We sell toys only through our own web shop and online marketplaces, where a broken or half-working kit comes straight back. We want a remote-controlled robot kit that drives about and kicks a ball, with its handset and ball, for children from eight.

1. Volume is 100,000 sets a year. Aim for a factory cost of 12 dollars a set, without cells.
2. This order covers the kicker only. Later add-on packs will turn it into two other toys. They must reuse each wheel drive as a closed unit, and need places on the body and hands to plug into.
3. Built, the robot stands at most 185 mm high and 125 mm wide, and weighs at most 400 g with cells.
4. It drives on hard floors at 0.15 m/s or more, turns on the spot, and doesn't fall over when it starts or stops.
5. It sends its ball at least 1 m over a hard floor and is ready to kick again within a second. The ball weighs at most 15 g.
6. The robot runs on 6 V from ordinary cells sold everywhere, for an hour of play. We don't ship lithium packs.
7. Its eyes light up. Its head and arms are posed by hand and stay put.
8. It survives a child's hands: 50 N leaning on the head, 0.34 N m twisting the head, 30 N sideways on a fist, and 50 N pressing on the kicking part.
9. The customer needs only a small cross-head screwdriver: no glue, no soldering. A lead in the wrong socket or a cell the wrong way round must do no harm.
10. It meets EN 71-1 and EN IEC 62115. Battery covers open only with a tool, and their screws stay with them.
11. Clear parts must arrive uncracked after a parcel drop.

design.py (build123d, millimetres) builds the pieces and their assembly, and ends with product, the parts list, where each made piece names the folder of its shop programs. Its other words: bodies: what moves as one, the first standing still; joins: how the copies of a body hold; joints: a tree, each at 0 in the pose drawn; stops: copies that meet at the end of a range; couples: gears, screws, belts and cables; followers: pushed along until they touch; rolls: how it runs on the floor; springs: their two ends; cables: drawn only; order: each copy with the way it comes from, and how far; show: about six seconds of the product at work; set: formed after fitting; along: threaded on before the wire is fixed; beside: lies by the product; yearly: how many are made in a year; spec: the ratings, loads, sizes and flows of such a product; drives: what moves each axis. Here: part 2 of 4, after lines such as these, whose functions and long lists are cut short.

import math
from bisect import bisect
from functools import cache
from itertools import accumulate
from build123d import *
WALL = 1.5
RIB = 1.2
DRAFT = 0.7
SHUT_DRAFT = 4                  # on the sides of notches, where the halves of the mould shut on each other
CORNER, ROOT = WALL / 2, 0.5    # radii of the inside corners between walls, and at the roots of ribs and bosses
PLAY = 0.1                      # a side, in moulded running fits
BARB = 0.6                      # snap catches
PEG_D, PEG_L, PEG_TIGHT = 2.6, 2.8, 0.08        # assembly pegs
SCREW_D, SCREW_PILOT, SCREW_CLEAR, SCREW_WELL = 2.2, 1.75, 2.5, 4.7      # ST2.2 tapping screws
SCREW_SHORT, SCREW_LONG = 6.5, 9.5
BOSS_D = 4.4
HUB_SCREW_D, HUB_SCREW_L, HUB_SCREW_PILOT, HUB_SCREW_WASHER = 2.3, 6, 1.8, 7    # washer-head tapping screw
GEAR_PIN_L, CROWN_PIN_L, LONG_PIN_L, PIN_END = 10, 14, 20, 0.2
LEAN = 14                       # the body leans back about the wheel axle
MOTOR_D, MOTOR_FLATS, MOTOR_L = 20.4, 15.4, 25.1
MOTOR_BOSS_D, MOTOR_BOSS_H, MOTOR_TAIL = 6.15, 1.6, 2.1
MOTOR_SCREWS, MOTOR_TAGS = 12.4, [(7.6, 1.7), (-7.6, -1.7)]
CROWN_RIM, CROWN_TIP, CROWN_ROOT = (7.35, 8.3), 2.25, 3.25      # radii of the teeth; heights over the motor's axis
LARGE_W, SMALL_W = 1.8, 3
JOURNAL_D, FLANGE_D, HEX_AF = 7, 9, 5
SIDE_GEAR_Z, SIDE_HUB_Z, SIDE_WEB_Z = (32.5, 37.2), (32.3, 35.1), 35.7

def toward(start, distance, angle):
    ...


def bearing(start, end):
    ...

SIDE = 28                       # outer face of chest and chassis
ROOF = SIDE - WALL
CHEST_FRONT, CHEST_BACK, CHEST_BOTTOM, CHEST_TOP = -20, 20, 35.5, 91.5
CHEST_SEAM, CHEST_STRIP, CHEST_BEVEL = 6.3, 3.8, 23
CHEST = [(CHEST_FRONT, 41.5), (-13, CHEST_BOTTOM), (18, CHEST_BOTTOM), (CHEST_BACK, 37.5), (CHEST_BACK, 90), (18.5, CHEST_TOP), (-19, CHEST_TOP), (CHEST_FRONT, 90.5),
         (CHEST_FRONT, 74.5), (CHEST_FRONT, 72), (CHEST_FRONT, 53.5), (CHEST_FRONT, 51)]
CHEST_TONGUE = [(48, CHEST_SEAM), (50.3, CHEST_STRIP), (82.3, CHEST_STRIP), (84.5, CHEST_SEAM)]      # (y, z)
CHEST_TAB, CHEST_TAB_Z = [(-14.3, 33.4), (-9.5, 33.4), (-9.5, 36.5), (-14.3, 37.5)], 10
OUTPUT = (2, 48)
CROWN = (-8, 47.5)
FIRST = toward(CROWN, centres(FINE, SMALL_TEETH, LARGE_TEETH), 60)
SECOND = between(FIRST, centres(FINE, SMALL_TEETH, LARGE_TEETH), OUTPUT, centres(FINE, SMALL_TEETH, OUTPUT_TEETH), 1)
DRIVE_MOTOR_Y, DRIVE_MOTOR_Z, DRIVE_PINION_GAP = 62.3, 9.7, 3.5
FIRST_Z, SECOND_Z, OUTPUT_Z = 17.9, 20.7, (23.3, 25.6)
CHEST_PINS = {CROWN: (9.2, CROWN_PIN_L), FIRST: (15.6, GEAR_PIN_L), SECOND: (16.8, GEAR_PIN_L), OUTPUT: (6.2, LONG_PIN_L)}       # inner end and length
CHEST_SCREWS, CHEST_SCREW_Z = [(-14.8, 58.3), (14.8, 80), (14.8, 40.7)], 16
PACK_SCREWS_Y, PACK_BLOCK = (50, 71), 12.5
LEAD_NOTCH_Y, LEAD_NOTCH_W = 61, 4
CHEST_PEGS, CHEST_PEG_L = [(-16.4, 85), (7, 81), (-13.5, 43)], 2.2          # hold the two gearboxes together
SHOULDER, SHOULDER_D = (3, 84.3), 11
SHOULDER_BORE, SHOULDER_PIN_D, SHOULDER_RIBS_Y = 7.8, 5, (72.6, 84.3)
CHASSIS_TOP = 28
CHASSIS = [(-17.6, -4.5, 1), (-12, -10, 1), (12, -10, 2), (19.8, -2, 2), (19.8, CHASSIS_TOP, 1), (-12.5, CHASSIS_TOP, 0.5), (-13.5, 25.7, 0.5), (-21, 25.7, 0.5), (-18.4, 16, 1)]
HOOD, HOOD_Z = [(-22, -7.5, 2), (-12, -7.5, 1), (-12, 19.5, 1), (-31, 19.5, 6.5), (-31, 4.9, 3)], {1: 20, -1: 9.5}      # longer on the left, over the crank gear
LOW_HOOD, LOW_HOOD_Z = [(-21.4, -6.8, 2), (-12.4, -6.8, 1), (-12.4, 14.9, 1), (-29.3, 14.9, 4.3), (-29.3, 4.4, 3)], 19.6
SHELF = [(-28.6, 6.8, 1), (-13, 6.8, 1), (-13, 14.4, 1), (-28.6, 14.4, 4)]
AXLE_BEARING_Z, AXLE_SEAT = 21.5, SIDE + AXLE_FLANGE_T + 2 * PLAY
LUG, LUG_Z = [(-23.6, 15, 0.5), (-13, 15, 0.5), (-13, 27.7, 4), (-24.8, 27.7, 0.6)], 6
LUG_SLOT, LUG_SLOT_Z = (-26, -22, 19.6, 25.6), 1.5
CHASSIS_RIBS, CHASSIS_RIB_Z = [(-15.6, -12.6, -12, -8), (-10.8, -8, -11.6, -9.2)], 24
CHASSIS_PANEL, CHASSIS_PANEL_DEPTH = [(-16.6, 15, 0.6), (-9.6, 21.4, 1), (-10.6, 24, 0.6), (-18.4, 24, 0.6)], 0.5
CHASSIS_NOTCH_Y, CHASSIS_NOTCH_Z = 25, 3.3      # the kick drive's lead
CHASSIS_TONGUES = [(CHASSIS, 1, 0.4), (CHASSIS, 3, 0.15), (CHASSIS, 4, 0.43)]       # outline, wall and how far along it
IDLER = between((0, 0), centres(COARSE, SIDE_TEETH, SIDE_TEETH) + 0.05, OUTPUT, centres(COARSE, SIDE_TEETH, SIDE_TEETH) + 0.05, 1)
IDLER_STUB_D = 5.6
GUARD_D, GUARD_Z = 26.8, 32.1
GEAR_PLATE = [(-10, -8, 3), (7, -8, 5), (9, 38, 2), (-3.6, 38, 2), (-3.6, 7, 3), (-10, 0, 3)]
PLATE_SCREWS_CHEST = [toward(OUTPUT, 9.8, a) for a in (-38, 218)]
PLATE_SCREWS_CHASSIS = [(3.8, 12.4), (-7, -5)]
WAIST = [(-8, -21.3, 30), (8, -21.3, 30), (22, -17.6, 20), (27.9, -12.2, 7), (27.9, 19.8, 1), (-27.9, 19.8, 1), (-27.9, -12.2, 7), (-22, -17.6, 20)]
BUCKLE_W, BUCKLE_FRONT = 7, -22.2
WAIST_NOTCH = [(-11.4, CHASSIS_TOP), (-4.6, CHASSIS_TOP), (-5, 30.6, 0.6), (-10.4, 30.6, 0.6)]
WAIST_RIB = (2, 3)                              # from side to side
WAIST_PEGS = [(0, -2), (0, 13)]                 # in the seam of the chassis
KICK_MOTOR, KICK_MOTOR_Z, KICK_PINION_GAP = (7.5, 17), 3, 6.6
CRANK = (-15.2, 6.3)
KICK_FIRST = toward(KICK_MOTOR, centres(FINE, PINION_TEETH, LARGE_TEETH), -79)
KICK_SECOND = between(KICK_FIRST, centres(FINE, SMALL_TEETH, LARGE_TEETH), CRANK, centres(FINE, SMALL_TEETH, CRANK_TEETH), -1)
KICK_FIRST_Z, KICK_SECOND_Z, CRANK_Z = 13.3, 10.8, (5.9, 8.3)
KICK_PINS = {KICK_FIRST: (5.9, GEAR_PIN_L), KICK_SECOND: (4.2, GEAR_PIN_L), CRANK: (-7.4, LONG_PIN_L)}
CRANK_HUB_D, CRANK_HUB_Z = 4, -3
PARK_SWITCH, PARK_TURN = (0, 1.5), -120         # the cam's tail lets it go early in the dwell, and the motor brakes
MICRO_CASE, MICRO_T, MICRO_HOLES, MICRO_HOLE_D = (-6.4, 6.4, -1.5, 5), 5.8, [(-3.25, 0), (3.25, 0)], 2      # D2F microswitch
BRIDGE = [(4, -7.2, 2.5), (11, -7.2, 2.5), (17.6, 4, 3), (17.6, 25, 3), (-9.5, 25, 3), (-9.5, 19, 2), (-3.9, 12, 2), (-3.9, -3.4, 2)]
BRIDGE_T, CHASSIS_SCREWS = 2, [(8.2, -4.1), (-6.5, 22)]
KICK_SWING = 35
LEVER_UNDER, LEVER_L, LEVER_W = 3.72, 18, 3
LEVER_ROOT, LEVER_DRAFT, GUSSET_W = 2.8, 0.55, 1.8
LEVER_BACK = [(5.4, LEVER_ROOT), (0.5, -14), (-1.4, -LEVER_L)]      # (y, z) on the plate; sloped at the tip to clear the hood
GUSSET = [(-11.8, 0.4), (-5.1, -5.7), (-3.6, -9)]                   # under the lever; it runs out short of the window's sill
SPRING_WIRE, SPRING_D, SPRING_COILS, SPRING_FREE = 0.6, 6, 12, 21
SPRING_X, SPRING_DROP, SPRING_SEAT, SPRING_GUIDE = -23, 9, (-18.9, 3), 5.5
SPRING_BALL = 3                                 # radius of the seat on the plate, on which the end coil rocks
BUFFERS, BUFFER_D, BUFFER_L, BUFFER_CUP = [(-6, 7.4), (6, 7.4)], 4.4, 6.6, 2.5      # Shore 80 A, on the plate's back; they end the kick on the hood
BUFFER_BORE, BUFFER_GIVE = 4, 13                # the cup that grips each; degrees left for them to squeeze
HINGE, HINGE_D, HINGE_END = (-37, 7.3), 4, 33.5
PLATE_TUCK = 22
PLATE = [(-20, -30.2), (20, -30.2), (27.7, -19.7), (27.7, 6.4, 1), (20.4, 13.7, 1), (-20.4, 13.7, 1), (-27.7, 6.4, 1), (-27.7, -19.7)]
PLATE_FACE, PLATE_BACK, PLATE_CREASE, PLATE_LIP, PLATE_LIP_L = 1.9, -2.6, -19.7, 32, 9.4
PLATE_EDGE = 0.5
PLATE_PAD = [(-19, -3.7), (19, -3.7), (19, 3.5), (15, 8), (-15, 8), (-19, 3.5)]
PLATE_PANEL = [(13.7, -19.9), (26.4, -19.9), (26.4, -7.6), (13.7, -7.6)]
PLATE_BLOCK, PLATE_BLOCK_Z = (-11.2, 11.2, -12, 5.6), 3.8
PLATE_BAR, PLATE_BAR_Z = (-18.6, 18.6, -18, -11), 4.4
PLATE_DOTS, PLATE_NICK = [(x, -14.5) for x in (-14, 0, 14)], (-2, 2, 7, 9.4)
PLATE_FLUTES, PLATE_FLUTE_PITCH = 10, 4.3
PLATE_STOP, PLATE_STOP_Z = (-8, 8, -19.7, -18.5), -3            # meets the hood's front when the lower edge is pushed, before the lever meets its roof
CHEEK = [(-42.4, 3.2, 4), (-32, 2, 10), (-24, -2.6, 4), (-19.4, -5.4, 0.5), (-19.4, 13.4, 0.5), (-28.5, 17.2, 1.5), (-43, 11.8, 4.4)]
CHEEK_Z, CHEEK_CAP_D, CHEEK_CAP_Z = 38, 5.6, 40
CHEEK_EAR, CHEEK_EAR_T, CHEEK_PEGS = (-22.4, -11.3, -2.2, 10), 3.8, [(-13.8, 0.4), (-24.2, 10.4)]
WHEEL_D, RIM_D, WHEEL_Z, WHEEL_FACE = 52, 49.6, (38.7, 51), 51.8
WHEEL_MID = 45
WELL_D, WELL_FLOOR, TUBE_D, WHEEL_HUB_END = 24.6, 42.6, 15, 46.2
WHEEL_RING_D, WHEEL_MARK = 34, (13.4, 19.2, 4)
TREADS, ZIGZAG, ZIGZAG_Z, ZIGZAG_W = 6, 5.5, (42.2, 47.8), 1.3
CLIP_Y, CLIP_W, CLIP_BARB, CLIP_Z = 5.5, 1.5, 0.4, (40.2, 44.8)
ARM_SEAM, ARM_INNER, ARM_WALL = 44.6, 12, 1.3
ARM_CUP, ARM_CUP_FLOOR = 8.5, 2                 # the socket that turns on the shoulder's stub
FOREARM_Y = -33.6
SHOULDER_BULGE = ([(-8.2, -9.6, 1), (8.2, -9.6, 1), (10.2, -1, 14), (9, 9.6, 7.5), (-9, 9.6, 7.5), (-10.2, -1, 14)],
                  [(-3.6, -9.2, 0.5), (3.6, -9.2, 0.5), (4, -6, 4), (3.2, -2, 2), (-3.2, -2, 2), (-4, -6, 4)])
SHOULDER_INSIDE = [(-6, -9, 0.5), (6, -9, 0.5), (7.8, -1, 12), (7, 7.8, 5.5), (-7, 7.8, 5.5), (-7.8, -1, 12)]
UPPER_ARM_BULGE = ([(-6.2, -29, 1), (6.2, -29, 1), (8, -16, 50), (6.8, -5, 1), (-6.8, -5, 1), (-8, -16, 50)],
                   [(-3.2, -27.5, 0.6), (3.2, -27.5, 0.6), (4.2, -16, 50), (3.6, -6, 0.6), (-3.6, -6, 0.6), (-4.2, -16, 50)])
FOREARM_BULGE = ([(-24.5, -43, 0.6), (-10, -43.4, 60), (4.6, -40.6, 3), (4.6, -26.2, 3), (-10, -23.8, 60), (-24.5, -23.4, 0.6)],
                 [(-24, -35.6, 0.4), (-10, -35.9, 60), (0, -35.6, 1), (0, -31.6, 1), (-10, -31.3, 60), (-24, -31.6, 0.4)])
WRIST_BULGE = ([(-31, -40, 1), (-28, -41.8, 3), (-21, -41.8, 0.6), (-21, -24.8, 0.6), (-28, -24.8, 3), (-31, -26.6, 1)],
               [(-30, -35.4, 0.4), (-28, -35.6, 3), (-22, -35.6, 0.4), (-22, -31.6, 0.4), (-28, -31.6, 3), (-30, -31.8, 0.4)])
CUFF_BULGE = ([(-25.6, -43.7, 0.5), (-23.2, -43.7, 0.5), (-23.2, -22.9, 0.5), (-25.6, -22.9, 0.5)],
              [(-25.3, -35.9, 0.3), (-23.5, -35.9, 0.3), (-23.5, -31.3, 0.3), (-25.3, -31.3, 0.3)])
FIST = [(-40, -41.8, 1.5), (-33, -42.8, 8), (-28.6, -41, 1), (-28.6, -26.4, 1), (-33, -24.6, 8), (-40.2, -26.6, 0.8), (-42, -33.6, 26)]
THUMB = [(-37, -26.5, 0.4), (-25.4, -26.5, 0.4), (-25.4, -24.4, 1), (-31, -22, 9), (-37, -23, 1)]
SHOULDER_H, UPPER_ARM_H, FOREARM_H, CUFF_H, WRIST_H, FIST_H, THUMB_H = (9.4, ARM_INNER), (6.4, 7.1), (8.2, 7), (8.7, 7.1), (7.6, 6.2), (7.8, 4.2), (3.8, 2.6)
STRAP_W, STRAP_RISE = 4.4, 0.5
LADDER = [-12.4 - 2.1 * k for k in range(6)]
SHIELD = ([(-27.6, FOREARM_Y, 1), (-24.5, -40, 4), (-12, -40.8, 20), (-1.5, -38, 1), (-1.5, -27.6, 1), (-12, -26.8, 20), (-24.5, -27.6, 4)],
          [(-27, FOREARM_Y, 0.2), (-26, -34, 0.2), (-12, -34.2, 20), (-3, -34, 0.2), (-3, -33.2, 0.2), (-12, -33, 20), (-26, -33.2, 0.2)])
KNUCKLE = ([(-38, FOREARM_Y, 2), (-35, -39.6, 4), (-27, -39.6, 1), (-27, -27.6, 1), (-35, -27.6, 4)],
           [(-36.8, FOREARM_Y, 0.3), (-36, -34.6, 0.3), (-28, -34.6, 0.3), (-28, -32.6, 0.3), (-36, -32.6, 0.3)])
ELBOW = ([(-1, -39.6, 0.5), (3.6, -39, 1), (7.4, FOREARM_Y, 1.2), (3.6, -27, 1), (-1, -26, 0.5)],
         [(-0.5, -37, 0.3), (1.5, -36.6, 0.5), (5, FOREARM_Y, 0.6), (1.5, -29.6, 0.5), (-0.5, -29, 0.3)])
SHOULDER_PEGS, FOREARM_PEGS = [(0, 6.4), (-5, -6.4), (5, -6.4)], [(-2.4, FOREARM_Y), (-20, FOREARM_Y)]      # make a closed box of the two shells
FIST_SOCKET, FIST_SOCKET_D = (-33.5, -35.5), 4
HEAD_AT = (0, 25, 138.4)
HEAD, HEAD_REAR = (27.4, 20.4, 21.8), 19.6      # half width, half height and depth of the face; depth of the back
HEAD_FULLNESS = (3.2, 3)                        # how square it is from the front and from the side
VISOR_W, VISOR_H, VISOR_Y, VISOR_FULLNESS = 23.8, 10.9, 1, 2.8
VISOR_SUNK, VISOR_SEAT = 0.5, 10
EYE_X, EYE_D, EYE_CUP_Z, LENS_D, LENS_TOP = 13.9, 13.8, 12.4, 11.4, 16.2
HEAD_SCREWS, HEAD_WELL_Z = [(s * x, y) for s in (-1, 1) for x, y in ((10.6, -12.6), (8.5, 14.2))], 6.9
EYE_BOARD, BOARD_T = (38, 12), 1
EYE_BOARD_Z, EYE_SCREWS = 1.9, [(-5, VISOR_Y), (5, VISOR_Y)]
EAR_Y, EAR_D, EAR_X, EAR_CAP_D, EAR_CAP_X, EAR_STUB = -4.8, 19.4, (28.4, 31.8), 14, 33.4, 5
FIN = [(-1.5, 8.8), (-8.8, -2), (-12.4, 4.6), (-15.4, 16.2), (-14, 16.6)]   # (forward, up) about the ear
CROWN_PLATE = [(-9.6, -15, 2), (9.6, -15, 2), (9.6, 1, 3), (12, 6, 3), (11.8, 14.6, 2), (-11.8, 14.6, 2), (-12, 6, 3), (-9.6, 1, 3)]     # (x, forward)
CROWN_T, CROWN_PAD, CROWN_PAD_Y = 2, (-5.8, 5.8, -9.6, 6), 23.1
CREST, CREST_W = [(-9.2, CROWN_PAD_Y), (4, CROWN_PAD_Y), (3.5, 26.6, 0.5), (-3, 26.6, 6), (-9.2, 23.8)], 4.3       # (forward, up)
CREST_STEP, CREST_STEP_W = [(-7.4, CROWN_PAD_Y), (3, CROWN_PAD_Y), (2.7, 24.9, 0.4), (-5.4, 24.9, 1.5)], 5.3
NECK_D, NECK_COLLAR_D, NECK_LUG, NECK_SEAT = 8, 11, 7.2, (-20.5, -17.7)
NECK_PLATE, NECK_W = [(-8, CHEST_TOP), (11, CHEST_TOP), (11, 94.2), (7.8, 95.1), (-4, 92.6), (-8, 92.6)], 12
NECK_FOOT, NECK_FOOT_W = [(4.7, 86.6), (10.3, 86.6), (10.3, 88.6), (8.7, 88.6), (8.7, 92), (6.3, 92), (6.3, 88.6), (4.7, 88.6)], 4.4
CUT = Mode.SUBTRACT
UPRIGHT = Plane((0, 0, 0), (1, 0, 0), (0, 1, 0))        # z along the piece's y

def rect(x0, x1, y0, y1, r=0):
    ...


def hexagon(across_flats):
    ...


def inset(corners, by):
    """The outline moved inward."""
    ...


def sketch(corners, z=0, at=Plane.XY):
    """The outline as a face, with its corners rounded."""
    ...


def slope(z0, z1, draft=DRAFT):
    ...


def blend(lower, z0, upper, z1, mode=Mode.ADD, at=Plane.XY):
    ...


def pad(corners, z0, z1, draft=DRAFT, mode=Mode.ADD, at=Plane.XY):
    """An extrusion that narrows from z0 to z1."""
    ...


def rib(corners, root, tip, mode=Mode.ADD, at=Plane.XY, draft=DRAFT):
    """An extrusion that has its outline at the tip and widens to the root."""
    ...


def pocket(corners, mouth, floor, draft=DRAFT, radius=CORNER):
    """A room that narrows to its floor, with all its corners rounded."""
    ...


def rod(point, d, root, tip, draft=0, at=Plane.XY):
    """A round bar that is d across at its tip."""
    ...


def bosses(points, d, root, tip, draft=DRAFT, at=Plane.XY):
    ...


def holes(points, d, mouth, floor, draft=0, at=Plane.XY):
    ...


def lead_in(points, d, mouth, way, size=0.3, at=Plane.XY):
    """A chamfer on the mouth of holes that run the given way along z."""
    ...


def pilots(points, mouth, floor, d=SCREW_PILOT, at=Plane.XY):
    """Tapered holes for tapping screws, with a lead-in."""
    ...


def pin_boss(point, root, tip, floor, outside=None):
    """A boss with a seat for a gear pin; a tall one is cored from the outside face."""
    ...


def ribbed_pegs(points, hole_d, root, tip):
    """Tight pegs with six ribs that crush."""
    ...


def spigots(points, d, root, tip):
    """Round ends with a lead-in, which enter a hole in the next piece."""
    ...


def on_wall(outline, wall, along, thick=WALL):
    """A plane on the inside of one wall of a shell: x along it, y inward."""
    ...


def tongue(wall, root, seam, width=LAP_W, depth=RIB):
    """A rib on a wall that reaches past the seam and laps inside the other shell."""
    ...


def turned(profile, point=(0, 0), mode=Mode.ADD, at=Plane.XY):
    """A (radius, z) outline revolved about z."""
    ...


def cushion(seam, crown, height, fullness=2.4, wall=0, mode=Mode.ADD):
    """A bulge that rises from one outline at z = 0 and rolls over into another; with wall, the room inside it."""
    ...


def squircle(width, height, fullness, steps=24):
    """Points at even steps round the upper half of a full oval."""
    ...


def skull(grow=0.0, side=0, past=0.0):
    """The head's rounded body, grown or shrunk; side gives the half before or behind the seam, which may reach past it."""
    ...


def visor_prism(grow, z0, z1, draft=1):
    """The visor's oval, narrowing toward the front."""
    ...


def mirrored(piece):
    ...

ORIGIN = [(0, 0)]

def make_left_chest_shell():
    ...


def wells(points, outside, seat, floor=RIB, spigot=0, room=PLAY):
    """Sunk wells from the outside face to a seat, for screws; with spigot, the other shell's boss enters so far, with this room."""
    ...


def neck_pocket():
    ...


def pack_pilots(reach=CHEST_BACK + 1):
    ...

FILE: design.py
@cache
def chest_cover():
    x, floor = CROWN[0], WALL - 0.3
    motor_end = DRIVE_MOTOR_Y + MOTOR_L
    with BuildPart() as cover:
        pad(CHEST, CHEST_SEAM, CHEST_STRIP, 0)
        pad(CHEST, CHEST_STRIP, 0.4)
        blend(inset(CHEST, slope(CHEST_STRIP, 0.4)), 0.4, inset(CHEST, 0.4), 0)
        pad(inset(CHEST, WALL), CHEST_SEAM, WALL, mode=CUT)
        pad([(y, max(z, CHEST_STRIP)) for y, z, _ in inset(CHEST_TONGUE, -0.03)], CHEST_FRONT - 1, CHEST_FRONT + WALL + 0.2, 0, CUT, Plane.YZ)
        # Motor cradle
        for y, front in ((DRIVE_MOTOR_Y - RIB - 0.1, CHEST_SCREWS[0][0]), (motor_end + 0.1, x - 4.6)):
            rib(rect(front, x + 4.6, y + 0.05, y + RIB - 0.05), floor, DRIVE_MOTOR_Z)
            holes([(x, DRIVE_MOTOR_Z)], MOTOR_BOSS_D + 0.05, -y + 0.5, -y - RIB - 0.5, at=Plane.XZ)
        for y in (68, 82):
            pad(rect(x - 5, x + 5, y, y + RIB), floor, DRIVE_MOTOR_Z - MOTOR_FLATS / 2, 0)
        # Gear pins
        for point, tip in ((CROWN, DRIVE_MOTOR_Z + CROWN_TIP - PLAY), (FIRST, FIRST_Z - PLAY), (SECOND, SECOND_Z - PLAY), (OUTPUT, DRIVE_MOTOR_Z)):
            pin_boss(point, floor, tip, CHEST_PINS[point][0] - PIN_END, 0)
        # Screw wells, tied to the rim
        for px, py in CHEST_SCREWS:
            rib(rect(*sorted((px, math.copysign(CHEST_BACK - 1, px))), py - 2, py + 2), floor, CHEST_SEAM - 0.1 if px > 0 else CHEST_STRIP)
        px, py = CHEST_SCREWS[2]
        rib(rect(px - 2, CHEST_BACK - 1, CHEST_BOTTOM + 1.3, py), floor, CHEST_SEAM - 0.1)
        wells(CHEST_SCREWS, 0, CHEST_SCREW_Z)
        # Blocks for the backpack's screws
        for y in PACK_SCREWS_Y:
            rib(rect(PACK_BLOCK, CHEST_BACK - 1, y - 2.2, y + 2.2), floor, CHEST_SEAM - 0.1)
        add(pack_pilots(), mode=CUT)
        pad(rect(CHEST_BACK - 2, CHEST_BACK + 1, LEAD_NOTCH_Y - LEAD_NOTCH_W / 2, LEAD_NOTCH_Y + LEAD_NOTCH_W / 2), CHEST_SEAM, CHEST_STRIP, 0, CUT)
        # Half of the pocket that traps the neck's foot
        rib(rect(NECK_FOOT[0][0] - 1.3, NECK_FOOT[1][0] + 1.3, NECK_FOOT[0][1] - 1.3, CHEST_TOP - 1), floor, NECK_FOOT_W + 1.4)
        add(neck_pocket(), mode=CUT)
    return cover.part


def make_right_chest_shell():
    return mirrored(make_left_chest_shell())


def make_left_chest_cover():
    with BuildPart() as cover:
        add(chest_cover())
        ribbed_pegs(CHEST_PEGS, PEG_D, 0, -CHEST_PEG_L)
    return cover.part


def make_right_chest_cover():
    seat = DRIVE_MOTOR_Z - MOTOR_FLATS / 2 - PLAY
    with BuildPart() as cover:
        add(chest_cover())
        bosses(CHEST_PEGS, PEG_D + 2.4, WALL - 0.3, seat)
        holes(CHEST_PEGS, PEG_D, 0, seat)
        lead_in(CHEST_PEGS, PEG_D, 0, 1)
        mirror(about=Plane.XY, mode=Mode.REPLACE)
    return cover.part


# ---------------------------------------------------------------- Chassis
PLATE_NORMAL = LEAN + PLATE_TUCK        # the way the lever points, from the body's rear


def lever_window():
    """Lets the plate's lever in; it meets the sill only if the buffers are lost."""
    sill = PLATE_NORMAL - KICK_SWING - BUFFER_GIVE
    start = toward(HINGE, LEVER_UNDER, sill - 90)
    return [toward(start, 4, sill), toward(start, 14, sill), (HINGE[0] + 11, 17.4), (HINGE[0] + 4, 17.4)]


def chassis_notches():
    lead = rect(CHEST_BACK - 2.5, CHEST_BACK + 1, CHASSIS_NOTCH_Y - 1.5, CHASSIS_NOTCH_Y + 1.15)
    return [*(pad(outline, 0, height, DRAFT, Mode.PRIVATE) for outline, height in ((rect(*LUG_SLOT), LUG_SLOT_Z), (lever_window(), LEVER_W / 2 + 0.6))),
            rib(lead, 0, CHASSIS_NOTCH_Z, Mode.PRIVATE, draft=SHUT_DRAFT),
            *(rod((y, x), PEG_D + PLAY, CHASSIS_TOP + 0.5, CHASSIS_TOP - WALL - 0.5, at=UPRIGHT) for x, y in WAIST_PEGS)]


def chassis_half(hand):
    with BuildPart() as half:
        pad(CHASSIS, 0, SIDE, 0.6)
        pad(HOOD, 0, HOOD_Z[hand])
        pad(LOW_HOOD, 0, LOW_HOOD_Z)
        pad(SHELF, 0, SIDE)
        pad(LUG, 0, LUG_Z)
        for box in CHASSIS_RIBS:
            pad(rect(*box, 0.5), 0, CHASSIS_RIB_Z)
        pocket(inset(CHASSIS, WALL), 0, ROOF, 0.6)
        for outline, height in ((HOOD, HOOD_Z[hand]), (LOW_HOOD, LOW_HOOD_Z), (SHELF, SIDE), (LUG, LUG_Z)):
            pocket(inset(outline, WALL), 0, height - WALL)
        add(chassis_notches(), mode=CUT)
        pad(CHASSIS_PANEL, SIDE, SIDE - CHASSIS_PANEL_DEPTH, 10, CUT)
        bosses(ORIGIN, JOURNAL_D + 2.4, ROOF + 0.5, AXLE_BEARING_Z)
        holes(ORIGIN, JOURNAL_D + 2 * PLAY, SIDE, AXLE_BEARING_Z, DRAFT)
        lead_in(ORIGIN, JOURNAL_D + 2 * PLAY, SIDE, -1)
        bosses(PLATE_SCREWS_CHASSIS, BOSS_D, ROOF + 0.5, SIDE - 5)
        pilots(PLATE_SCREWS_CHASSIS, SIDE, SIDE - 5)
        bosses(CHEEK_PEGS[:1], PEG_D + 2, ROOF + 0.5, SIDE - 3)
        holes(CHEEK_PEGS, PEG_D + 1.5 * PLAY, SIDE, SIDE - 3)
    return half.part


def chassis_bosses(crank_face, pin_end, web_end, web):
    """The crank's boss seats its pin from inside and the hinge cheek's screw from outside; webs tie the screw bosses to the walls."""
    pin_boss(CRANK, ROOF + 0.5, crank_face + PLAY, pin_end + PIN_END)
    pilots([CRANK], SIDE, SIDE - 9)
    for (x, y), wall in zip(CHASSIS_SCREWS, (CHASSIS[1][1] + 1, CHASSIS_TOP - 1)):
        rib(rect(x - web, x + web, *sorted((y, wall))), ROOF + 0.3, web_end)


def make_left_chassis():
    seat = KICK_MOTOR_Z + BRIDGE_T
    with BuildPart() as chassis:
        add(chassis_half(1))
        chassis_bosses(CRANK_Z[1], sum(KICK_PINS[CRANK]), seat + 0.5, 0.6)
        for point, top in ((KICK_FIRST, KICK_FIRST_Z), (KICK_SECOND, KICK_SECOND_Z)):
            pin_boss(point, ROOF + 0.5, top + PLAY, sum(KICK_PINS[point]) + PIN_END, SIDE)
        bosses(CHASSIS_SCREWS, BOSS_D, ROOF + 0.5, seat)
        pilots(CHASSIS_SCREWS, seat, seat + 8)
        holes(CHASSIS_SCREWS, 2.2, SIDE, seat + 9.5, DRAFT)
    return chassis.part


def spring_ends():
    """Where the kick spring bears on the plate's ball and on the chassis."""
    ball = toward(toward(HINGE, SPRING_DROP, PLATE_NORMAL - 90), WALL - PLATE_FACE, PLATE_NORMAL)
    return toward(ball, math.sqrt(SPRING_BALL ** 2 - (SPRING_D / 2 - SPRING_WIRE) ** 2), bearing(ball, SPRING_SEAT)), SPRING_SEAT


def make_right_chassis():
    way = bearing(*spring_ends())
    seat = Plane(Pos(*SPRING_SEAT) * Rot(0, 0, way))
    with BuildPart() as chassis:
        add(chassis_half(-1))
        chassis_bosses(-CRANK_HUB_Z, -KICK_PINS[CRANK][0], 0, 2.3)
        rib(rect(JOURNAL_D / 2 + 0.5, CHASSIS_SCREWS[0][0] - 1, -4.6, 0.4), ROOF + 0.3, AXLE_BEARING_Z + 0.3)       # ties the axle's bearing to the well
        rib(rect(0, 5.6, -1.8, 2.3), ROOF + 0.3, SIDE - 9, at=Plane(Pos(*CHASSIS_SCREWS[0]) * Rot(0, 0, -45)))      # and the well to the slanted wall
        wells(CHASSIS_SCREWS, SIDE, -KICK_MOTOR_Z)
        add([*(tongue(on_wall(*wall), ROOF + 0.3, 0) for wall in CHASSIS_TONGUES), tongue(on_wall(HOOD, 4, 0.65), LOW_HOOD_Z - WALL + 0.3, 0)])
        # Pocket for the kick spring, closed by the hinge cheek
        half = SPRING_D / 2 + 1.8
        pad([(-SPRING_GUIDE, -half), (1.8, -half), (2.8, half), (-SPRING_GUIDE, half + 1.6)], LOW_HOOD_Z - 1, SIDE - 0.2, at=seat)
        pad(rect(-SPRING_GUIDE - 1, slope(SIDE, -SPRING_X, 0.5), -SPRING_D / 2 - 0.5, SPRING_D / 2 + 0.5), SIDE, LOW_HOOD_Z, 0.5, CUT, seat)
        mirror(about=Plane.XY, mode=Mode.REPLACE)
    return chassis.part


KICK_MOTOR_SCREWS = [(KICK_MOTOR[0] + s * MOTOR_SCREWS / 2, KICK_MOTOR[1]) for s in (-1, 1)]
PARK_PLACE = Pos(*PARK_SWITCH, KICK_MOTOR_Z) * Rot(0, 0, PARK_TURN) * Rot(180, 0, 0)


def make_motor_bridge():
    top = KICK_MOTOR_Z + BRIDGE_T
    with BuildPart() as bridge:
        pad(BRIDGE, KICK_MOTOR_Z, top)
        for point, wheel in ((KICK_FIRST, KICK_FIRST_Z), (KICK_SECOND, KICK_SECOND_Z)):
            pin_boss(point, top, wheel - LARGE_W - SMALL_W - PLAY, KICK_PINS[point][0] - PIN_END)
        holes([KICK_MOTOR], MOTOR_BOSS_D + 0.25, KICK_MOTOR_Z, top)
        holes(KICK_MOTOR_SCREWS, 2.3, KICK_MOTOR_Z, top)
        holes(CHASSIS_SCREWS, SCREW_CLEAR, KICK_MOTOR_Z, top)
        ribbed_pegs([toward(PARK_SWITCH, x, PARK_TURN) for x, _ in MICRO_HOLES], MICRO_HOLE_D, KICK_MOTOR_Z, KICK_MOTOR_Z - MICRO_T + 0.8)
    return bridge.part


@cache
def make_left_gear_plate():
    top = SIDE + WALL
    with BuildPart() as plate:
        pad(GEAR_PLATE, SIDE, top)
        bosses([OUTPUT], GUARD_D, SIDE, GUARD_Z)
        holes([OUTPUT], GUARD_D - 2 * RIB, GUARD_Z, top, DRAFT)
        bosses([OUTPUT], JOURNAL_D + 3, top, GUARD_Z)
        bosses(ORIGIN, FLANGE_D + 2.8, top, GUARD_Z)
        holes(ORIGIN, FLANGE_D + 0.4, SIDE, AXLE_SEAT, DRAFT)
        for point, flange in ((OUTPUT, ROOF), ((0, 0), AXLE_SEAT)):             # each bore follows its journal's draft
            holes([point], JOURNAL_D + 2 * PLAY - 2 * slope(flange, GUARD_Z, 0.5), SIDE, GUARD_Z, 0.5)
            lead_in([point], JOURNAL_D + 2 * PLAY, max(flange, SIDE), 1, 0.4)
        bosses([IDLER], IDLER_STUB_D + 1.6, top, SIDE_HUB_Z[0] - PLAY)
        bosses([IDLER], IDLER_STUB_D, top, SIDE_HUB_Z[1] + PLAY, 0)
        pilots([IDLER], SIDE_HUB_Z[1] + PLAY, SIDE, HUB_SCREW_PILOT)
        holes(PLATE_SCREWS_CHEST + PLATE_SCREWS_CHASSIS, SCREW_CLEAR, SIDE, top)
    return plate.part


def make_right_gear_plate():
    return mirrored(make_left_gear_plate())


def waist_notches():
    return [pad(WAIST_NOTCH, s * (SIDE - 4), s * (SIDE + 1), 0, Mode.PRIVATE, Plane.YZ) for s in (1, -1)]


def make_waist_band():
    """x to the left, y to the rear, z up the body."""
    with BuildPart() as waist:
        pad(WAIST, CHASSIS_TOP, CHEST_BOTTOM)
        buckle = rect(-BUCKLE_W, BUCKLE_W, BUCKLE_FRONT, -20.2)
        pad(buckle, CHASSIS_TOP, CHASSIS_TOP + 2.5, 0)
        blend(buckle, CHASSIS_TOP + 2.5, rect(-BUCKLE_W + 0.1, BUCKLE_W - 0.1, BUCKLE_FRONT + 0.7, -20.2), CHEST_BOTTOM - 0.1)
        inside = inset(WAIST, WALL)
        for room in ([(x, min(y, WAIST_RIB[0]), r) for x, y, r in inside], [(x, max(y, WAIST_RIB[1])) for x, y, _ in inside[3:7]]):
            pocket(room, CHASSIS_TOP, CHEST_BOTTOM - WALL)
        add(waist_notches(), mode=CUT)
        bosses(WAIST_PEGS, PEG_D, CHEST_BOTTOM - 1, CHASSIS_TOP)
        spigots(WAIST_PEGS, PEG_D, CHASSIS_TOP, CHASSIS_TOP - WALL + 0.1)
        for s in (1, -1):
            slot = rect(*sorted((s * (CHEST_SEAM - PLAY), s * (CHEST_TAB_Z + PLAY))), CHEST_TAB[0][0] - PLAY, CHEST_TAB[1][0] + PLAY)
            pad(slot, CHEST_BOTTOM, CHEST_BOTTOM - WALL, 0, CUT)
            blend(inset(slot, -0.5), CHEST_BOTTOM, slot, CHEST_BOTTOM - 0.5, CUT)
    return waist.part


@cache
def make_left_hinge_cheek():
    with BuildPart() as cheek:
        pad(CHEEK, SIDE, CHEEK_Z - 0.4)
        pad(inset(CHEEK, slope(SIDE, CHEEK_Z - 0.4)), CHEEK_Z - 0.4, CHEEK_Z, 45)
        pad(rect(*CHEEK_EAR, 2), SIDE, SIDE + CHEEK_EAR_T)
        pad(inset([(-34.8, 2.4, 2), *CHEEK[1:6], (-40.4, 12.7, 2), (-39.6, 9.4, 2), (-34.8, 9, 1)], WALL), SIDE, CHEEK_Z - WALL, mode=CUT)
        turned([(0, CHEEK_Z), (CHEEK_CAP_D / 2, CHEEK_Z), (CHEEK_CAP_D / 2 - 0.05, CHEEK_CAP_Z, 0.4), (0, CHEEK_CAP_Z)], HINGE)
        holes([HINGE], HINGE_D + 2 * PLAY - 0.1, SIDE, CHEEK_Z + 0.4, 0.6)
        lead_in([HINGE], HINGE_D + 2 * PLAY, SIDE, 1, 0.4)
        holes([CRANK], SCREW_WELL, SIDE + CHEEK_EAR_T, SIDE + WALL, DRAFT)
        holes([CRANK], SCREW_CLEAR, SIDE, SIDE + WALL)
        x, y = CHEEK_PEGS[1]        # its post is webbed to the top and rear walls
        bosses([(x, y)], PEG_D + 0.8, CHEEK_Z - 1, SIDE)
        for web in (rect(x - 0.5, x + 0.5, y, y + 4), rect(x, CHEEK[4][0] - 1, y - 0.5, y + 0.5)):
            rib(web, CHEEK_Z - 1, SIDE)
        bosses(CHEEK_PEGS, PEG_D, SIDE, SIDE - 2.5, 0)
    return cheek.part


def make_right_hinge_cheek():
    return mirrored(make_left_hinge_cheek())


def plate_profile(z, lip):
    """(y, z): all that lies behind a face of the kick plate, which turns forward at the crease into a lip of this length."""
    crease = PLATE_CREASE + (z - PLATE_FACE) * math.tan(math.radians(PLATE_LIP / 2))
    end = toward((crease, z), lip, 180 - PLATE_LIP)
    return [(20, z), (crease, z), end, toward(end, 12, 270 - PLATE_LIP), (20, -30)]


def lever_section(width, under, top, z):
    """Across the plate's lever or its gusset, which is this wide at the root."""
    half = width / 2 - slope(LEVER_ROOT, z)
    return sketch(rect(-half, half, under, top), z)

def make_kick_plate():
    reach = PLATE[2][0] + 3
    lip = Plane(Pos(0, PLATE_CREASE, PLATE_FACE) * Rot(-PLATE_LIP, 0, 0))
    with BuildPart() as plate:
        pad(PLATE, 0, 10)
        pad(PLATE, 0, PLATE_BACK)
        pad(plate_profile(PLATE_FACE, PLATE_LIP_L), -reach, reach, 0, Mode.INTERSECT, Plane.YZ)
        # Chamfer round the face and the lip
        side, taper = PLATE[2][0], (PLATE[2][0] - PLATE[1][0]) / (PLATE[2][1] - PLATE[1][1]) * math.cos(math.radians(PLATE_LIP))
        lip_edge = [(s * (side + y * taper), y) for s, y in ((-1, -PLATE_LIP_L), (1, -PLATE_LIP_L), (1, 2), (-1, 2))]
        for outline, at, span in (([(side, PLATE_CREASE - 2), *PLATE[3:7], (-side, PLATE_CREASE - 2)], Plane.XY.offset(PLATE_FACE), (PLATE_CREASE - 0.3, 20)), (lip_edge, lip, (-12, 0.3))):
            core = blend(inset(outline, -PLATE_EDGE), -2 * PLATE_EDGE, inset(outline, 2 * PLATE_EDGE), PLATE_EDGE, Mode.PRIVATE, at)
            add(pad(rect(-reach, reach, *span), -1.6 * PLATE_EDGE, 0.8 * PLATE_EDGE, 0, Mode.PRIVATE, at) - core, mode=CUT)
        pad(plate_profile(PLATE_BACK, 2 * PLATE_LIP_L), -reach, reach, 0, CUT, Plane.YZ)
        add(pad(inset(PLATE, WALL), -5, 10, DRAFT, Mode.PRIVATE) & pad(plate_profile(PLATE_FACE - WALL, PLATE_LIP_L - 1.9), -reach, reach, 0, Mode.PRIVATE, Plane.YZ), mode=CUT)
        # Armour panels
        pad(PLATE_PAD, PLATE_FACE, PLATE_FACE + 0.6, 15)
        for s in (1, -1):
            pad([(s * x, y) for x, y in PLATE_PANEL], PLATE_FACE, PLATE_FACE + 0.5, 15)
        pad(rect(*PLATE_BLOCK, 0.5), PLATE_FACE, PLATE_BLOCK_Z, 4)
        pad(rect(*PLATE_BAR, 0.5), PLATE_FACE, PLATE_BAR_Z, 4)
        pad(inset(rect(*PLATE_BLOCK), WALL), 0, PLATE_BLOCK_Z - WALL, 4, CUT)
        pad(inset(rect(*PLATE_BAR), WALL), 0, PLATE_BAR_Z - WALL, 4, CUT)
        holes(PLATE_DOTS, 1.2, PLATE_BAR_Z, PLATE_BAR_Z - 0.5)
        pad(rect(*PLATE_NICK), PLATE_FACE + 0.7, PLATE_FACE - 0.4, 5, CUT)
        # Fluted lip
        blend([(-25.6, -0.6), (-21, -7.7), (21, -7.7), (25.6, -0.6)], -0.1, [(-25.2, -1.2), (-20.8, -7.6), (20.8, -7.6), (25.2, -1.2)], 0.4, at=lip)
        for k in range(PLATE_FLUTES):
            x = (k - (PLATE_FLUTES - 1) / 2) * PLATE_FLUTE_PITCH
            blend(rect(x - 0.45, x + 0.45, -6.8, -1.6), 0.45, rect(x - 0.3, x + 0.3, -6.4, -1.7), 0.05, CUT, lip)
        # Hinge stubs, lever, rib, spring seat and the buffers' cups
        for s in (1, -1):
            turned([(0, PLATE[2][0] - 1), (HINGE_D / 2, PLATE[2][0] - 1), (HINGE_D / 2, HINGE_END - 0.4), (HINGE_D / 2 - 0.4, HINGE_END), (0, HINGE_END)], at=Plane((0, 0, 0), (0, 1, 0), (s, 0, 0)))
        loft([lever_section(LEVER_W, slope(LEVER_ROOT, z, LEVER_DRAFT) - LEVER_UNDER - 0.05, y, z) for y, z in LEVER_BACK], ruled=True)
        loft([lever_section(GUSSET_W, y, 0.5 - LEVER_UNDER, z) for y, z in [(GUSSET[0][0], LEVER_ROOT), *GUSSET]], ruled=True)
        back = PLATE_FACE - WALL
        rib(rect(1 - side, side - 1, -0.5, 0.5), back + 0.3, PLATE_BACK)         # from stub to stub
        rib(rect(PLATE_BLOCK[0] + 1, PLATE_BLOCK[1] - 1, -0.55, 0.55), PLATE_BLOCK_Z - 1, back)
        ends = PLATE_STOP_Z - slope(0, reach)           # the stop's tip follows the hood's draft to both sides of the seam
        above = pad([(-reach, ends), (0, PLATE_STOP_Z), (reach, ends), (reach, PLATE_FACE), (-reach, PLATE_FACE)], 0, reach, 0, Mode.PRIVATE, Plane.XZ)
        add(rib(rect(*PLATE_STOP), back + 0.3, ends, Mode.PRIVATE) & above)
        with Locations((SPRING_X, -SPRING_DROP, back)):
            Sphere(SPRING_BALL, -90, 0, align=None)
        holes([(SPRING_X, -SPRING_DROP)], 1.8, back - SPRING_BALL, back, DRAFT)
        bosses(BUFFERS, BUFFER_D + 2, back, back - BUFFER_CUP)
        holes(BUFFERS, BUFFER_BORE, back - BUFFER_CUP, back)
        lead_in(BUFFERS, BUFFER_BORE, back - BUFFER_CUP, 1, 0.2)
    return plate.part


def make_kick_buffer():
    radius = BUFFER_D / 2
    with BuildPart() as buffer:
        turned([(0, 0), (radius - 0.3, 0), (radius, 0.3), (radius, BUFFER_CUP), (radius - 0.1, BUFFER_L, 0.4), (0, BUFFER_L)])
    return buffer.part


# ---------------------------------------------------------------- Wheels
def zigzag(turn, low, high, grow=0):
    """The stepped rib between two treads, as a band from radius low to high."""
    step = math.radians(ZIGZAG) * RIM_D / 2
    middle = [(-step, WHEEL_Z[0] - grow), (-step, ZIGZAG_Z[0]), (step, ZIGZAG_Z[1]), (step, WHEEL_Z[1] + grow)]
    half, skew, draft = ZIGZAG_W / 2 + grow, (0, 0.25, 0.25, 0), (0.05, 0, 0, 0.05)
    corners = [(y + half - d, z - k) for (y, z), k, d in zip(middle, skew, draft)] + [(y - half + d, z + k) for (y, z), k, d in zip(middle[::-1], skew, draft)]
    return pad(corners, low, high, 0, Mode.PRIVATE, Plane(Rot(0, 0, turn) * Plane.YZ.location))


def make_wheel():
    rim, face = RIM_D / 2, WHEEL_FACE
    inner, outer = WHEEL_Z
    with BuildPart() as wheel:
        turned([(0, SIDE_HUB_Z[1]), (4.2, SIDE_HUB_Z[1]), (4.3, WELL_FLOOR - WALL, CORNER), (WELL_D / 2 + RIB, WELL_FLOOR - WALL), (WELL_D / 2 + RIB + 0.15, face - WALL, CORNER),
                (rim - WALL - 0.15, face - WALL, CORNER), (rim - WALL, inner), (rim - 0.07, inner), (rim, WHEEL_MID), (rim - 0.07, outer), (rim - 1, face),
                (WHEEL_RING_D / 2 + 0.3, face), (WHEEL_RING_D / 2 + 0.2, face - 0.4), (WHEEL_RING_D / 2 - 0.2, face - 0.4), (WHEEL_RING_D / 2 - 0.3, face),
                (WELL_D / 2, face), (WELL_D / 2 - 0.15, WELL_FLOOR, CORNER), (TUBE_D / 2 + 0.12, WELL_FLOOR, CORNER), (TUBE_D / 2, face), (TUBE_D / 2 - 1.05, face),
                (TUBE_D / 2 - 1.17, WELL_FLOOR, CORNER), (4, WELL_FLOOR, CORNER), (4, WHEEL_HUB_END), (0, WHEEL_HUB_END)])
        pad(hexagon(HEX_AF + 0.02), SIDE_HUB_Z[1], WHEEL_HUB_END, 0.5, CUT)
        start, end, bar = WHEEL_MARK
        for k in range(3):
            spoke = Plane(Rot(0, 0, 120 * k))
            rib(rect(TUBE_D / 2 - 0.4, WELL_D / 2 + 0.4, -0.52, 0.52), WELL_FLOOR - 0.3, face - 0.1, at=spoke)
            pad([(start, -0.55), (end - 1.1, -0.55), (end - 1.1, -bar / 2), (end, -bar / 2), (end, bar / 2), (end - 1.1, bar / 2), (end - 1.1, 0.55), (start, 0.55)], face, face - 0.55, 0, CUT, spoke)
            rib(rect(WELL_D / 2 + 0.8, rim - 1, -0.52, 0.52), face - 1, inner + 2, at=Plane(Rot(0, 0, 120 * k + 60 + 30)))
        tyre = turned([(0, inner), (WHEEL_D / 2 - 0.25, inner), (WHEEL_D / 2 - 0.15, WHEEL_MID), (WHEEL_D / 2 - 0.25, outer), (0, outer)], mode=Mode.PRIVATE)
        add([zigzag(360 / TREADS * (k + 0.5), rim - 1, WHEEL_D) & tyre for k in range(TREADS)])
        add([pad(rect(rim - 2.8, rim + 1, y - CLIP_W / 2, y + CLIP_W / 2), inner, WHEEL_MID, 0.6, Mode.PRIVATE, Plane(Rot(0, 0, 360 / TREADS * k)))
             for k in range(TREADS) for y in (-CLIP_Y, CLIP_Y)], mode=CUT)
    return wheel.part


def make_tread():
    rim, span = RIM_D / 2, 180 / TREADS
    with BuildPart() as tread:
        turned([(rim, WHEEL_Z[0]), (WHEEL_D / 2, WHEEL_Z[0], 0.4), (WHEEL_D / 2, WHEEL_Z[1], 0.4), (rim, WHEEL_Z[1])])
        pad([(0, 0), toward((0, 0), WHEEL_D, -span - 10), toward((0, 0), WHEEL_D, span + 10)], 0, WHEEL_FACE, 0, Mode.INTERSECT)
        add([zigzag(s * span, rim - 2, WHEEL_D, 0.1) for s in (1, -1)], mode=CUT)
        add(max(tread.solids(), key=lambda s: s.volume), mode=Mode.REPLACE)
        for y in (-CLIP_Y, CLIP_Y):
            half, catch = CLIP_W / 2 - 0.08, math.sqrt((rim - WALL) ** 2 - (CLIP_Y + CLIP_W / 2 + CLIP_BARB) ** 2) - 0.1
            pad([(rim - 0.2, y - half), (rim - 0.2, y + half), (catch, y + half), (catch, y + half + CLIP_BARB), (catch - 1.3, y + 0.35), (catch - 1.3, y - 0.35), (catch, y - half - CLIP_BARB), (catch, y - half)], *CLIP_Z, 0)
    return tread.part


# ---------------------------------------------------------------- Arms
def arm_bulges(half, wall=0, mode=Mode.ADD):
    """Shoulder, upper arm, forearm, wrist and fist of the outer (0) or inner (1) shell."""
    way = 1 - 2 * half
    shoulder = ((SHOULDER_BULGE[0], SHOULDER_INSIDE), SHOULDER_H, 3.4) if half else (SHOULDER_BULGE, SHOULDER_H, 2.4)
    for bulge, height, fullness in (shoulder, (UPPER_ARM_BULGE, UPPER_ARM_H, 2.8), (FOREARM_BULGE, FOREARM_H, 2.1), (WRIST_BULGE, WRIST_H, 2.1)):
        cushion(*bulge, way * height[half], fullness, wall, mode)
    if wall:
        pad([(min(x, WRIST_BULGE[0][0][0] - 0.2), y, r) for x, y, r in inset(FIST, wall)], 0, way * (FIST_H[half] - wall), 2, mode)
    else:
        pad(FIST, 0, way * (FIST_H[half] - 0.5), 2)
        pad(inset(FIST, slope(0, FIST_H[half] - 0.5, 2)), way * (FIST_H[half] - 0.5), way * FIST_H[half], 40)
        pad(THUMB, 0, way * THUMB_H[half], 5)
        cushion(*CUFF_BULGE, way * CUFF_H[half], 2.1)


@cache
def make_left_outer_arm():
    with BuildPart() as arm:
        arm_bulges(0)
        # Shoulder strap with its sunk panel, and the hem below it
        raised = cushion(*(inset(outline, -STRAP_RISE) for outline in SHOULDER_BULGE), SHOULDER_H[0] + STRAP_RISE, mode=Mode.PRIVATE)
        strap = pad(rect(-STRAP_W, STRAP_W, -9.4, 8.4, 1), 3, 12, 1, Mode.PRIVATE)
        panel = pad(rect(-STRAP_W + 1, STRAP_W - 1.6, -5, 7.6, 1.5), 12, 3.5, 1, Mode.PRIVATE)
        seam = pad(rect(-6, 6, -7.2, -6.6), 12, 3.5, 0, Mode.PRIVATE)
        add((raised & strap) - panel - seam)
        # Ladder strip on the upper arm
        top = UPPER_ARM_H[0] + 0.6
        pad(rect(-4.6, 4.6, -24.4, -9, 0.6), top - 3, top, 6)
        add([pad(rect(-1, 1.8, y - 0.75, y + 0.75), top, top - 0.5, 0, Mode.PRIVATE) for y in LADDER], mode=CUT)
        # Shield, knuckle guard and elbow point
        blend(SHIELD[0], 3, inset(SHIELD[0], 0.1), 7.6)
        blend(inset(SHIELD[0], 0.1), 7.6, SHIELD[1], 10.2)
        rib(KNUCKLE[0], 2, FIST_H[0] - 0.3)
        blend(KNUCKLE[0], FIST_H[0] - 0.3, KNUCKLE[1], 9.4)
        pad(rect(-37.4, -27.5, FOREARM_Y - 1.3, FOREARM_Y + 1.3), FIST_H[0] - 0.6, 9.8, 12)
        blend(ELBOW[0], 0, ELBOW[1], 8.4)
        arm_bulges(0, ARM_WALL, CUT)
        pad(rect(-16.6, -5.4, FOREARM_Y - 3.4, FOREARM_Y + 3.4, 1), 4, 7.8, 8, CUT)
        within = cushion(*SHOULDER_BULGE, SHOULDER_H[0], wall=ARM_WALL / 2, mode=Mode.PRIVATE)
        add([rod(point, PEG_D + 2, SHOULDER_H[0], 0, DRAFT) & within for point in SHOULDER_PEGS])
        bosses(FOREARM_PEGS, PEG_D + 2, FOREARM_H[0] - 0.8, 0)
        holes(SHOULDER_PEGS + FOREARM_PEGS, PEG_D, 0, 3)
        holes(FOREARM_PEGS, PEG_D - 0.4, 3, 7, DRAFT)
        lead_in(SHOULDER_PEGS + FOREARM_PEGS, PEG_D, 0, 1)
    return arm.part


@cache
def make_left_inner_arm():
    with BuildPart() as arm:
        arm_bulges(1)
        blend(ELBOW[0], 0, ELBOW[1], -5.5)
        arm_bulges(1, ARM_WALL, CUT)
        floor = ARM_CUP - ARM_INNER
        bosses(ORIGIN, SHOULDER_D + 2 * WALL, 0.6 - ARM_INNER, floor + ARM_CUP_FLOOR)
        bosses(SHOULDER_PEGS, PEG_D + 0.9, 1.1 - ARM_INNER, 0)
        bosses(FOREARM_PEGS, PEG_D + 0.9, 0.9 - FOREARM_H[1], 0)
        ribbed_pegs(SHOULDER_PEGS + FOREARM_PEGS, PEG_D, 0, PEG_L)
        holes(ORIGIN, SHOULDER_D + 2 * PLAY, -ARM_INNER, floor, 0.5)
        lead_in(ORIGIN, SHOULDER_D + 3 * PLAY, -ARM_INNER, 1)
        holes(ORIGIN, SHOULDER_PIN_D + 2 * PLAY, floor, floor + ARM_CUP_FLOOR)
        bosses([FIST_SOCKET], FIST_SOCKET_D + 2.2, -FIST_H[1] + 0.6, 0)
        holes([FIST_SOCKET], FIST_SOCKET_D, -FIST_H[1], -RIB, DRAFT)
    return arm.part


def make_right_outer_arm():
    return mirrored(make_left_outer_arm())


def make_right_inner_arm():
    return mirrored(make_left_inner_arm())


# ---------------------------------------------------------------- Head
EAR_SEAT = HEAD[0] - 0.2
EAR_BACK = EAR_SEAT - 3
EAR_SPIGOT, EAR_SPIGOT_END = 8.4, EAR_SEAT - WALL
CREST_BACK = HEAD[1] - 2.6
HEAD_TONGUES = (4, 19, 28, 43)          # of the 48 steps round the seam


def head_notches(side):
    """Half of each opening on the seam: neck, ear stubs and crest stub."""
    under = rib(rect(-NECK_D, NECK_D, NECK_SEAT[0], 0), -side * NECK_D, side * NECK_D, Mode.PRIVATE, draft=SHUT_DRAFT)
    cuts = [rod((0, 0), NECK_D + 2 * PLAY, NECK_SEAT[0] - 2, NECK_SEAT[1] + 0.4, at=UPRIGHT) & under]
    half = EAR_STUB / 2 + 0.05
    for x0, x1, y0, y1 in ((EAR_BACK - 0.3, HEAD[0] + 0.5, EAR_Y - half, EAR_Y + half), (-HEAD[0] - 0.5, -EAR_BACK + 0.3, EAR_Y - half, EAR_Y + half), (-half, half, CREST_BACK - 0.3, HEAD[1] + 0.5)):
        cuts.append(pad(rect(x0, x1, y0, y1), -side, side * half, 0, Mode.PRIVATE))
    half = EAR_SPIGOT / 2 + PLAY
    lean, draft = (slope(-1, half, angle) for angle in (SHUT_DRAFT, DRAFT))
    for k, s in ((1, 1), (2, -1)):      # the spigot's pocket fits at its floor, and opens toward the seam
        mouth, floor = (rect(*sorted((s * (EAR_SPIGOT_END - PLAY / 2 - inward), s * (HEAD[0] + 0.5 + out))), EAR_Y - half - out, EAR_Y + half + out) for inward, out in ((draft, lean), (0, 0)))
        cuts[k] += blend(mouth, -side, floor, side * half, Mode.PRIVATE)
    return cuts


def head_shell(side):
    add(skull(0, side))
    pad(rect(-HEAD[0] + 0.15, HEAD[0] - 0.15, -HEAD[0], HEAD[0]), 0, side * HEAD[0], 1, Mode.INTERSECT)
    add(skull(-WALL, side, 1), mode=CUT)
    # Flat seats inside for the neck's ring and the barbs of ear caps and crest
    within = skull(-WALL / 2, side)
    seats = [rect(-7, 7, -HEAD[1], NECK_SEAT[1]), rect(-4.4, 4.4, CREST_BACK, HEAD[1]), rect(EAR_BACK, HEAD[0], EAR_Y - 5.6, EAR_Y + 5.6), rect(-HEAD[0], -EAR_BACK, EAR_Y - 5.6, EAR_Y + 5.6)]
    add([rib(seat, side * HEAD[2], 0, Mode.PRIVATE) & within for seat in seats])
    add(head_notches(side), mode=CUT)


def make_face_shell():
    with BuildPart() as face:
        head_shell(1)
        within = skull(-WALL / 2, 1)
        add([rod(p, BOSS_D, HEAD[2], VISOR_SEAT + RIB, DRAFT) & within for p in HEAD_SCREWS])
        stops = [rect(*sorted((s * (NECK_COLLAR_D / 2 + 0.4), s * NECK_LUG)), NECK_SEAT[1] - 0.5, NECK_SEAT[1] + 3) for s in (1, -1)]      # the neck's lug meets them at the seam
        add([rib(stop, HEAD[2], 0.02, Mode.PRIVATE) & within for stop in stops])
        add(visor_prism(0.15, VISOR_SEAT - 1, HEAD[2] + 1), mode=CUT)
        pilots(HEAD_SCREWS, VISOR_SEAT + RIB, HEAD_WELL_Z + SCREW_LONG + 0.5)
    return face.part


def make_head_back():
    seat = VISOR_SEAT - RIB
    with BuildPart() as back:
        head_shell(-1)
        within = skull(-WALL / 2)
        add([rod(p, SCREW_WELL + 1.9, -HEAD[2], seat, DRAFT) & within for p in HEAD_SCREWS])
        half = squircle(HEAD[0] - WALL, HEAD[1] - WALL, HEAD_FULLNESS[0])
        seam = [(s * p.X, s * p.Y) for s in (1, -1) for p in half[:-1]]
        add([tongue(on_wall(seam, k, 0.5, 0.05), -HEAD[2], 0, 3) & within for k in HEAD_TONGUES])
        holes(HEAD_SCREWS, SCREW_WELL - 0.2, -HEAD[2], HEAD_WELL_Z, DRAFT)
        holes(HEAD_SCREWS, SCREW_CLEAR, HEAD_WELL_Z, seat, DRAFT)
    return back.part


def screw_tabs(z0, z1, reach):
    for x, y in HEAD_SCREWS:
        pad(rect(x - 2.6, x + 2.6, *sorted((y + math.copysign(2.4, y), VISOR_Y + math.copysign(reach, y))), 1.2), z0, z1, 0)
    holes(HEAD_SCREWS, SCREW_CLEAR, z0, z1)


def make_visor():
    with BuildPart() as visor:
        add(skull(-VISOR_SUNK, 1) & visor_prism(0, VISOR_SEAT, HEAD[2] + 1))
        screw_tabs(VISOR_SEAT, VISOR_SEAT + RIB, VISOR_H - 3)
        room = skull(-VISOR_SUNK - 1.3, 1) & visor_prism(-RIB, VISOR_SEAT - 1, HEAD[2] + 1)
        add(room.fillet(RIB / 2, room.faces().sort_by(Axis.Z)[-1].edges()), mode=CUT)
    return visor.part


EYES = [(-EYE_X, VISOR_Y), (EYE_X, VISOR_Y)]


def make_eye_plate():
    back, board = VISOR_SEAT - RIB, EYE_BOARD_Z + BOARD_T
    with BuildPart() as plate:
        add(skull(-VISOR_SUNK - 1.6, 1) & visor_prism(-RIB - 0.15, VISOR_SEAT - 0.5, HEAD[2] + 1))      # a shade round the eyes
        add(visor_prism(-RIB - 1.5, VISOR_SEAT - 1, HEAD[2] + 2, -DRAFT), mode=CUT)
        add(visor_prism(-0.3, back, VISOR_SEAT))
        screw_tabs(back, VISOR_SEAT, VISOR_H - 3)
        bosses(EYES, EYE_D, VISOR_SEAT, EYE_CUP_Z, 3)
        holes(EYES, LENS_D, EYE_CUP_Z, back, DRAFT)
        bosses(EYE_SCREWS, BOSS_D, back, board)
        pilots(EYE_SCREWS, board, back + 0.2)
    return plate.part


def make_eye_lens():
    """A milky dome that spreads the LED's light; its skirt is trapped between eye plate and board."""
    radius, foot, shoulder = (LENS_D - PLAY) / 2, EYE_BOARD_Z + BOARD_T, VISOR_SEAT - RIB
    with BuildPart() as lens:
        turned([(radius - 0.8, foot), (radius + 0.6, foot), (radius + 0.5, shoulder), (radius, shoulder), (radius - 0.12, LENS_TOP, 3.7), (0, LENS_TOP), (0, LENS_TOP - RIB),
                (radius - RIB - 0.12, LENS_TOP - RIB, 2.5)])
    return lens.part


def prong(way, root, seat):
    """(across, along): one of the two barbed legs that snap behind a seat in the head."""
    out = EAR_STUB / 2
    return [(way * u, v) for u, v in ((out - 1.2, root), (out, root), (out, seat - 0.03), (out + BARB, seat - 0.03), (out + BARB, seat - 0.4), (out - 0.4, seat - 1.6), (out - 1, seat - 1.6))]


EAR_PLANE = Plane((0, EAR_Y, 0), (0, 0, -1), (1, 0, 0))         # in the head: x to the rear, y up, z out of its left side


@cache
def make_left_ear():
    mid, face = EAR_X
    radius = EAR_D / 2
    with BuildPart() as ear:
        turned([(radius - 1.5, 20), (radius - 0.15, 20), (radius, mid), (radius - 0.3, face, 1.8), (0, face), (0, face - 2.3), (radius - 1.7, face - 2.3)])
        add(EAR_PLANE.location.inverse() * skull(0.03), mode=CUT)
        fin = [(-u, v, 0.5) for u, v in FIN]
        blend(fin, mid, inset(fin, 0.2), mid + 2.8)
        holes(ORIGIN, EAR_CAP_D + 2 * PLAY, face, face - 0.8)
        spigot, hole = EAR_SPIGOT / 2, EAR_STUB / 2 + 0.05
        rib(rect(-spigot, spigot, -spigot, spigot, 0.4), face - 2, EAR_SPIGOT_END)
        pad(rect(-hole, hole, -hole - BARB, hole + BARB), face, EAR_SPIGOT_END, 0, CUT)
    return ear.part


def make_right_ear():
    return mirrored(make_left_ear())


def make_ear_cap():
    seat, radius = EAR_X[1] - 0.8, EAR_CAP_D / 2
    with BuildPart() as cap:
        turned([(0, seat), (radius, seat), (radius, EAR_CAP_X - 0.3, 0.9), (0, EAR_CAP_X)])
        pad(rect(-radius + 1.6, radius - 1.6, -1.8, 1.8, 0.6), EAR_CAP_X - 0.6, EAR_CAP_X + 0.6, 10)
        top, fall = EAR_CAP_X + 0.5, slope(0, EAR_CAP_D)        # back and bar are drafted from the middle
        pad([(0, seat), (EAR_CAP_D, seat + fall), (EAR_CAP_D, top - fall), (0, top), (-EAR_CAP_D, top - fall), (-EAR_CAP_D, seat + fall)], -EAR_CAP_D, EAR_CAP_D, 0, Mode.INTERSECT, Plane.XZ)
        for s in (1, -1):
            pad(prong(s, seat + 0.5, EAR_BACK), -EAR_STUB / 2, EAR_STUB / 2, 0, at=Plane.YZ)
    return cap.part


def make_crown_plate():
    half = EAR_STUB / 2 + 0.05
    with BuildPart() as crown:
        add(skull(CROWN_T) & pad([(x, -f, r) for x, f, r in CROWN_PLATE], 12, HEAD[1] + 4, 1, Mode.PRIVATE, UPRIGHT))
        x0, x1, f0, f1 = CROWN_PAD
        pad(rect(x0, x1, -f1, -f0, 1.2), HEAD[1] + 0.4, CROWN_PAD_Y, 10, at=UPRIGHT)
        add(skull(0.03), mode=CUT)
        pad(rect(-3.2, 3.2, -9.4, -8.4), HEAD[1] + 4, HEAD[1] + 1, 0, CUT, UPRIGHT)
        pad(rect(-half, half, -half - BARB, half + BARB), HEAD[1] - 1, CROWN_PAD_Y, 0, CUT, UPRIGHT)
    return crown.part


def make_crest():
    """x forward, y up, z across."""
    with BuildPart() as crest:
        for s in (1, -1):
            pad(CREST, 0, s * CREST_W, 0.5)
            pad(CREST_STEP, 0, s * CREST_STEP_W, 0.5)
            pad(prong(s, CROWN_PAD_Y + 0.5, CREST_BACK), -EAR_STUB / 2, EAR_STUB / 2, 0)
    return crest.part


BODY = Pos(0, 0, WHEEL_D / 2) * Rot(-LEAN, 0, 0)
SIDE_VIEW = BODY * Plane.YZ.location
NECK_AXIS = Plane(SIDE_VIEW.inverse() * Pos(HEAD_AT))           # in the side pieces' frame: z up the neck from the head's middle, x outward


def neck_groove():
    """The eye lead's way down the neck and out over the chest."""
    return pad(rect(-1.1, 1.1, NECK_SEAT[0] - 5.4, -10), -0.3, -NECK_W - 1, -0.7, Mode.PRIVATE, Plane(NECK_AXIS.location * Plane.YZ.location))
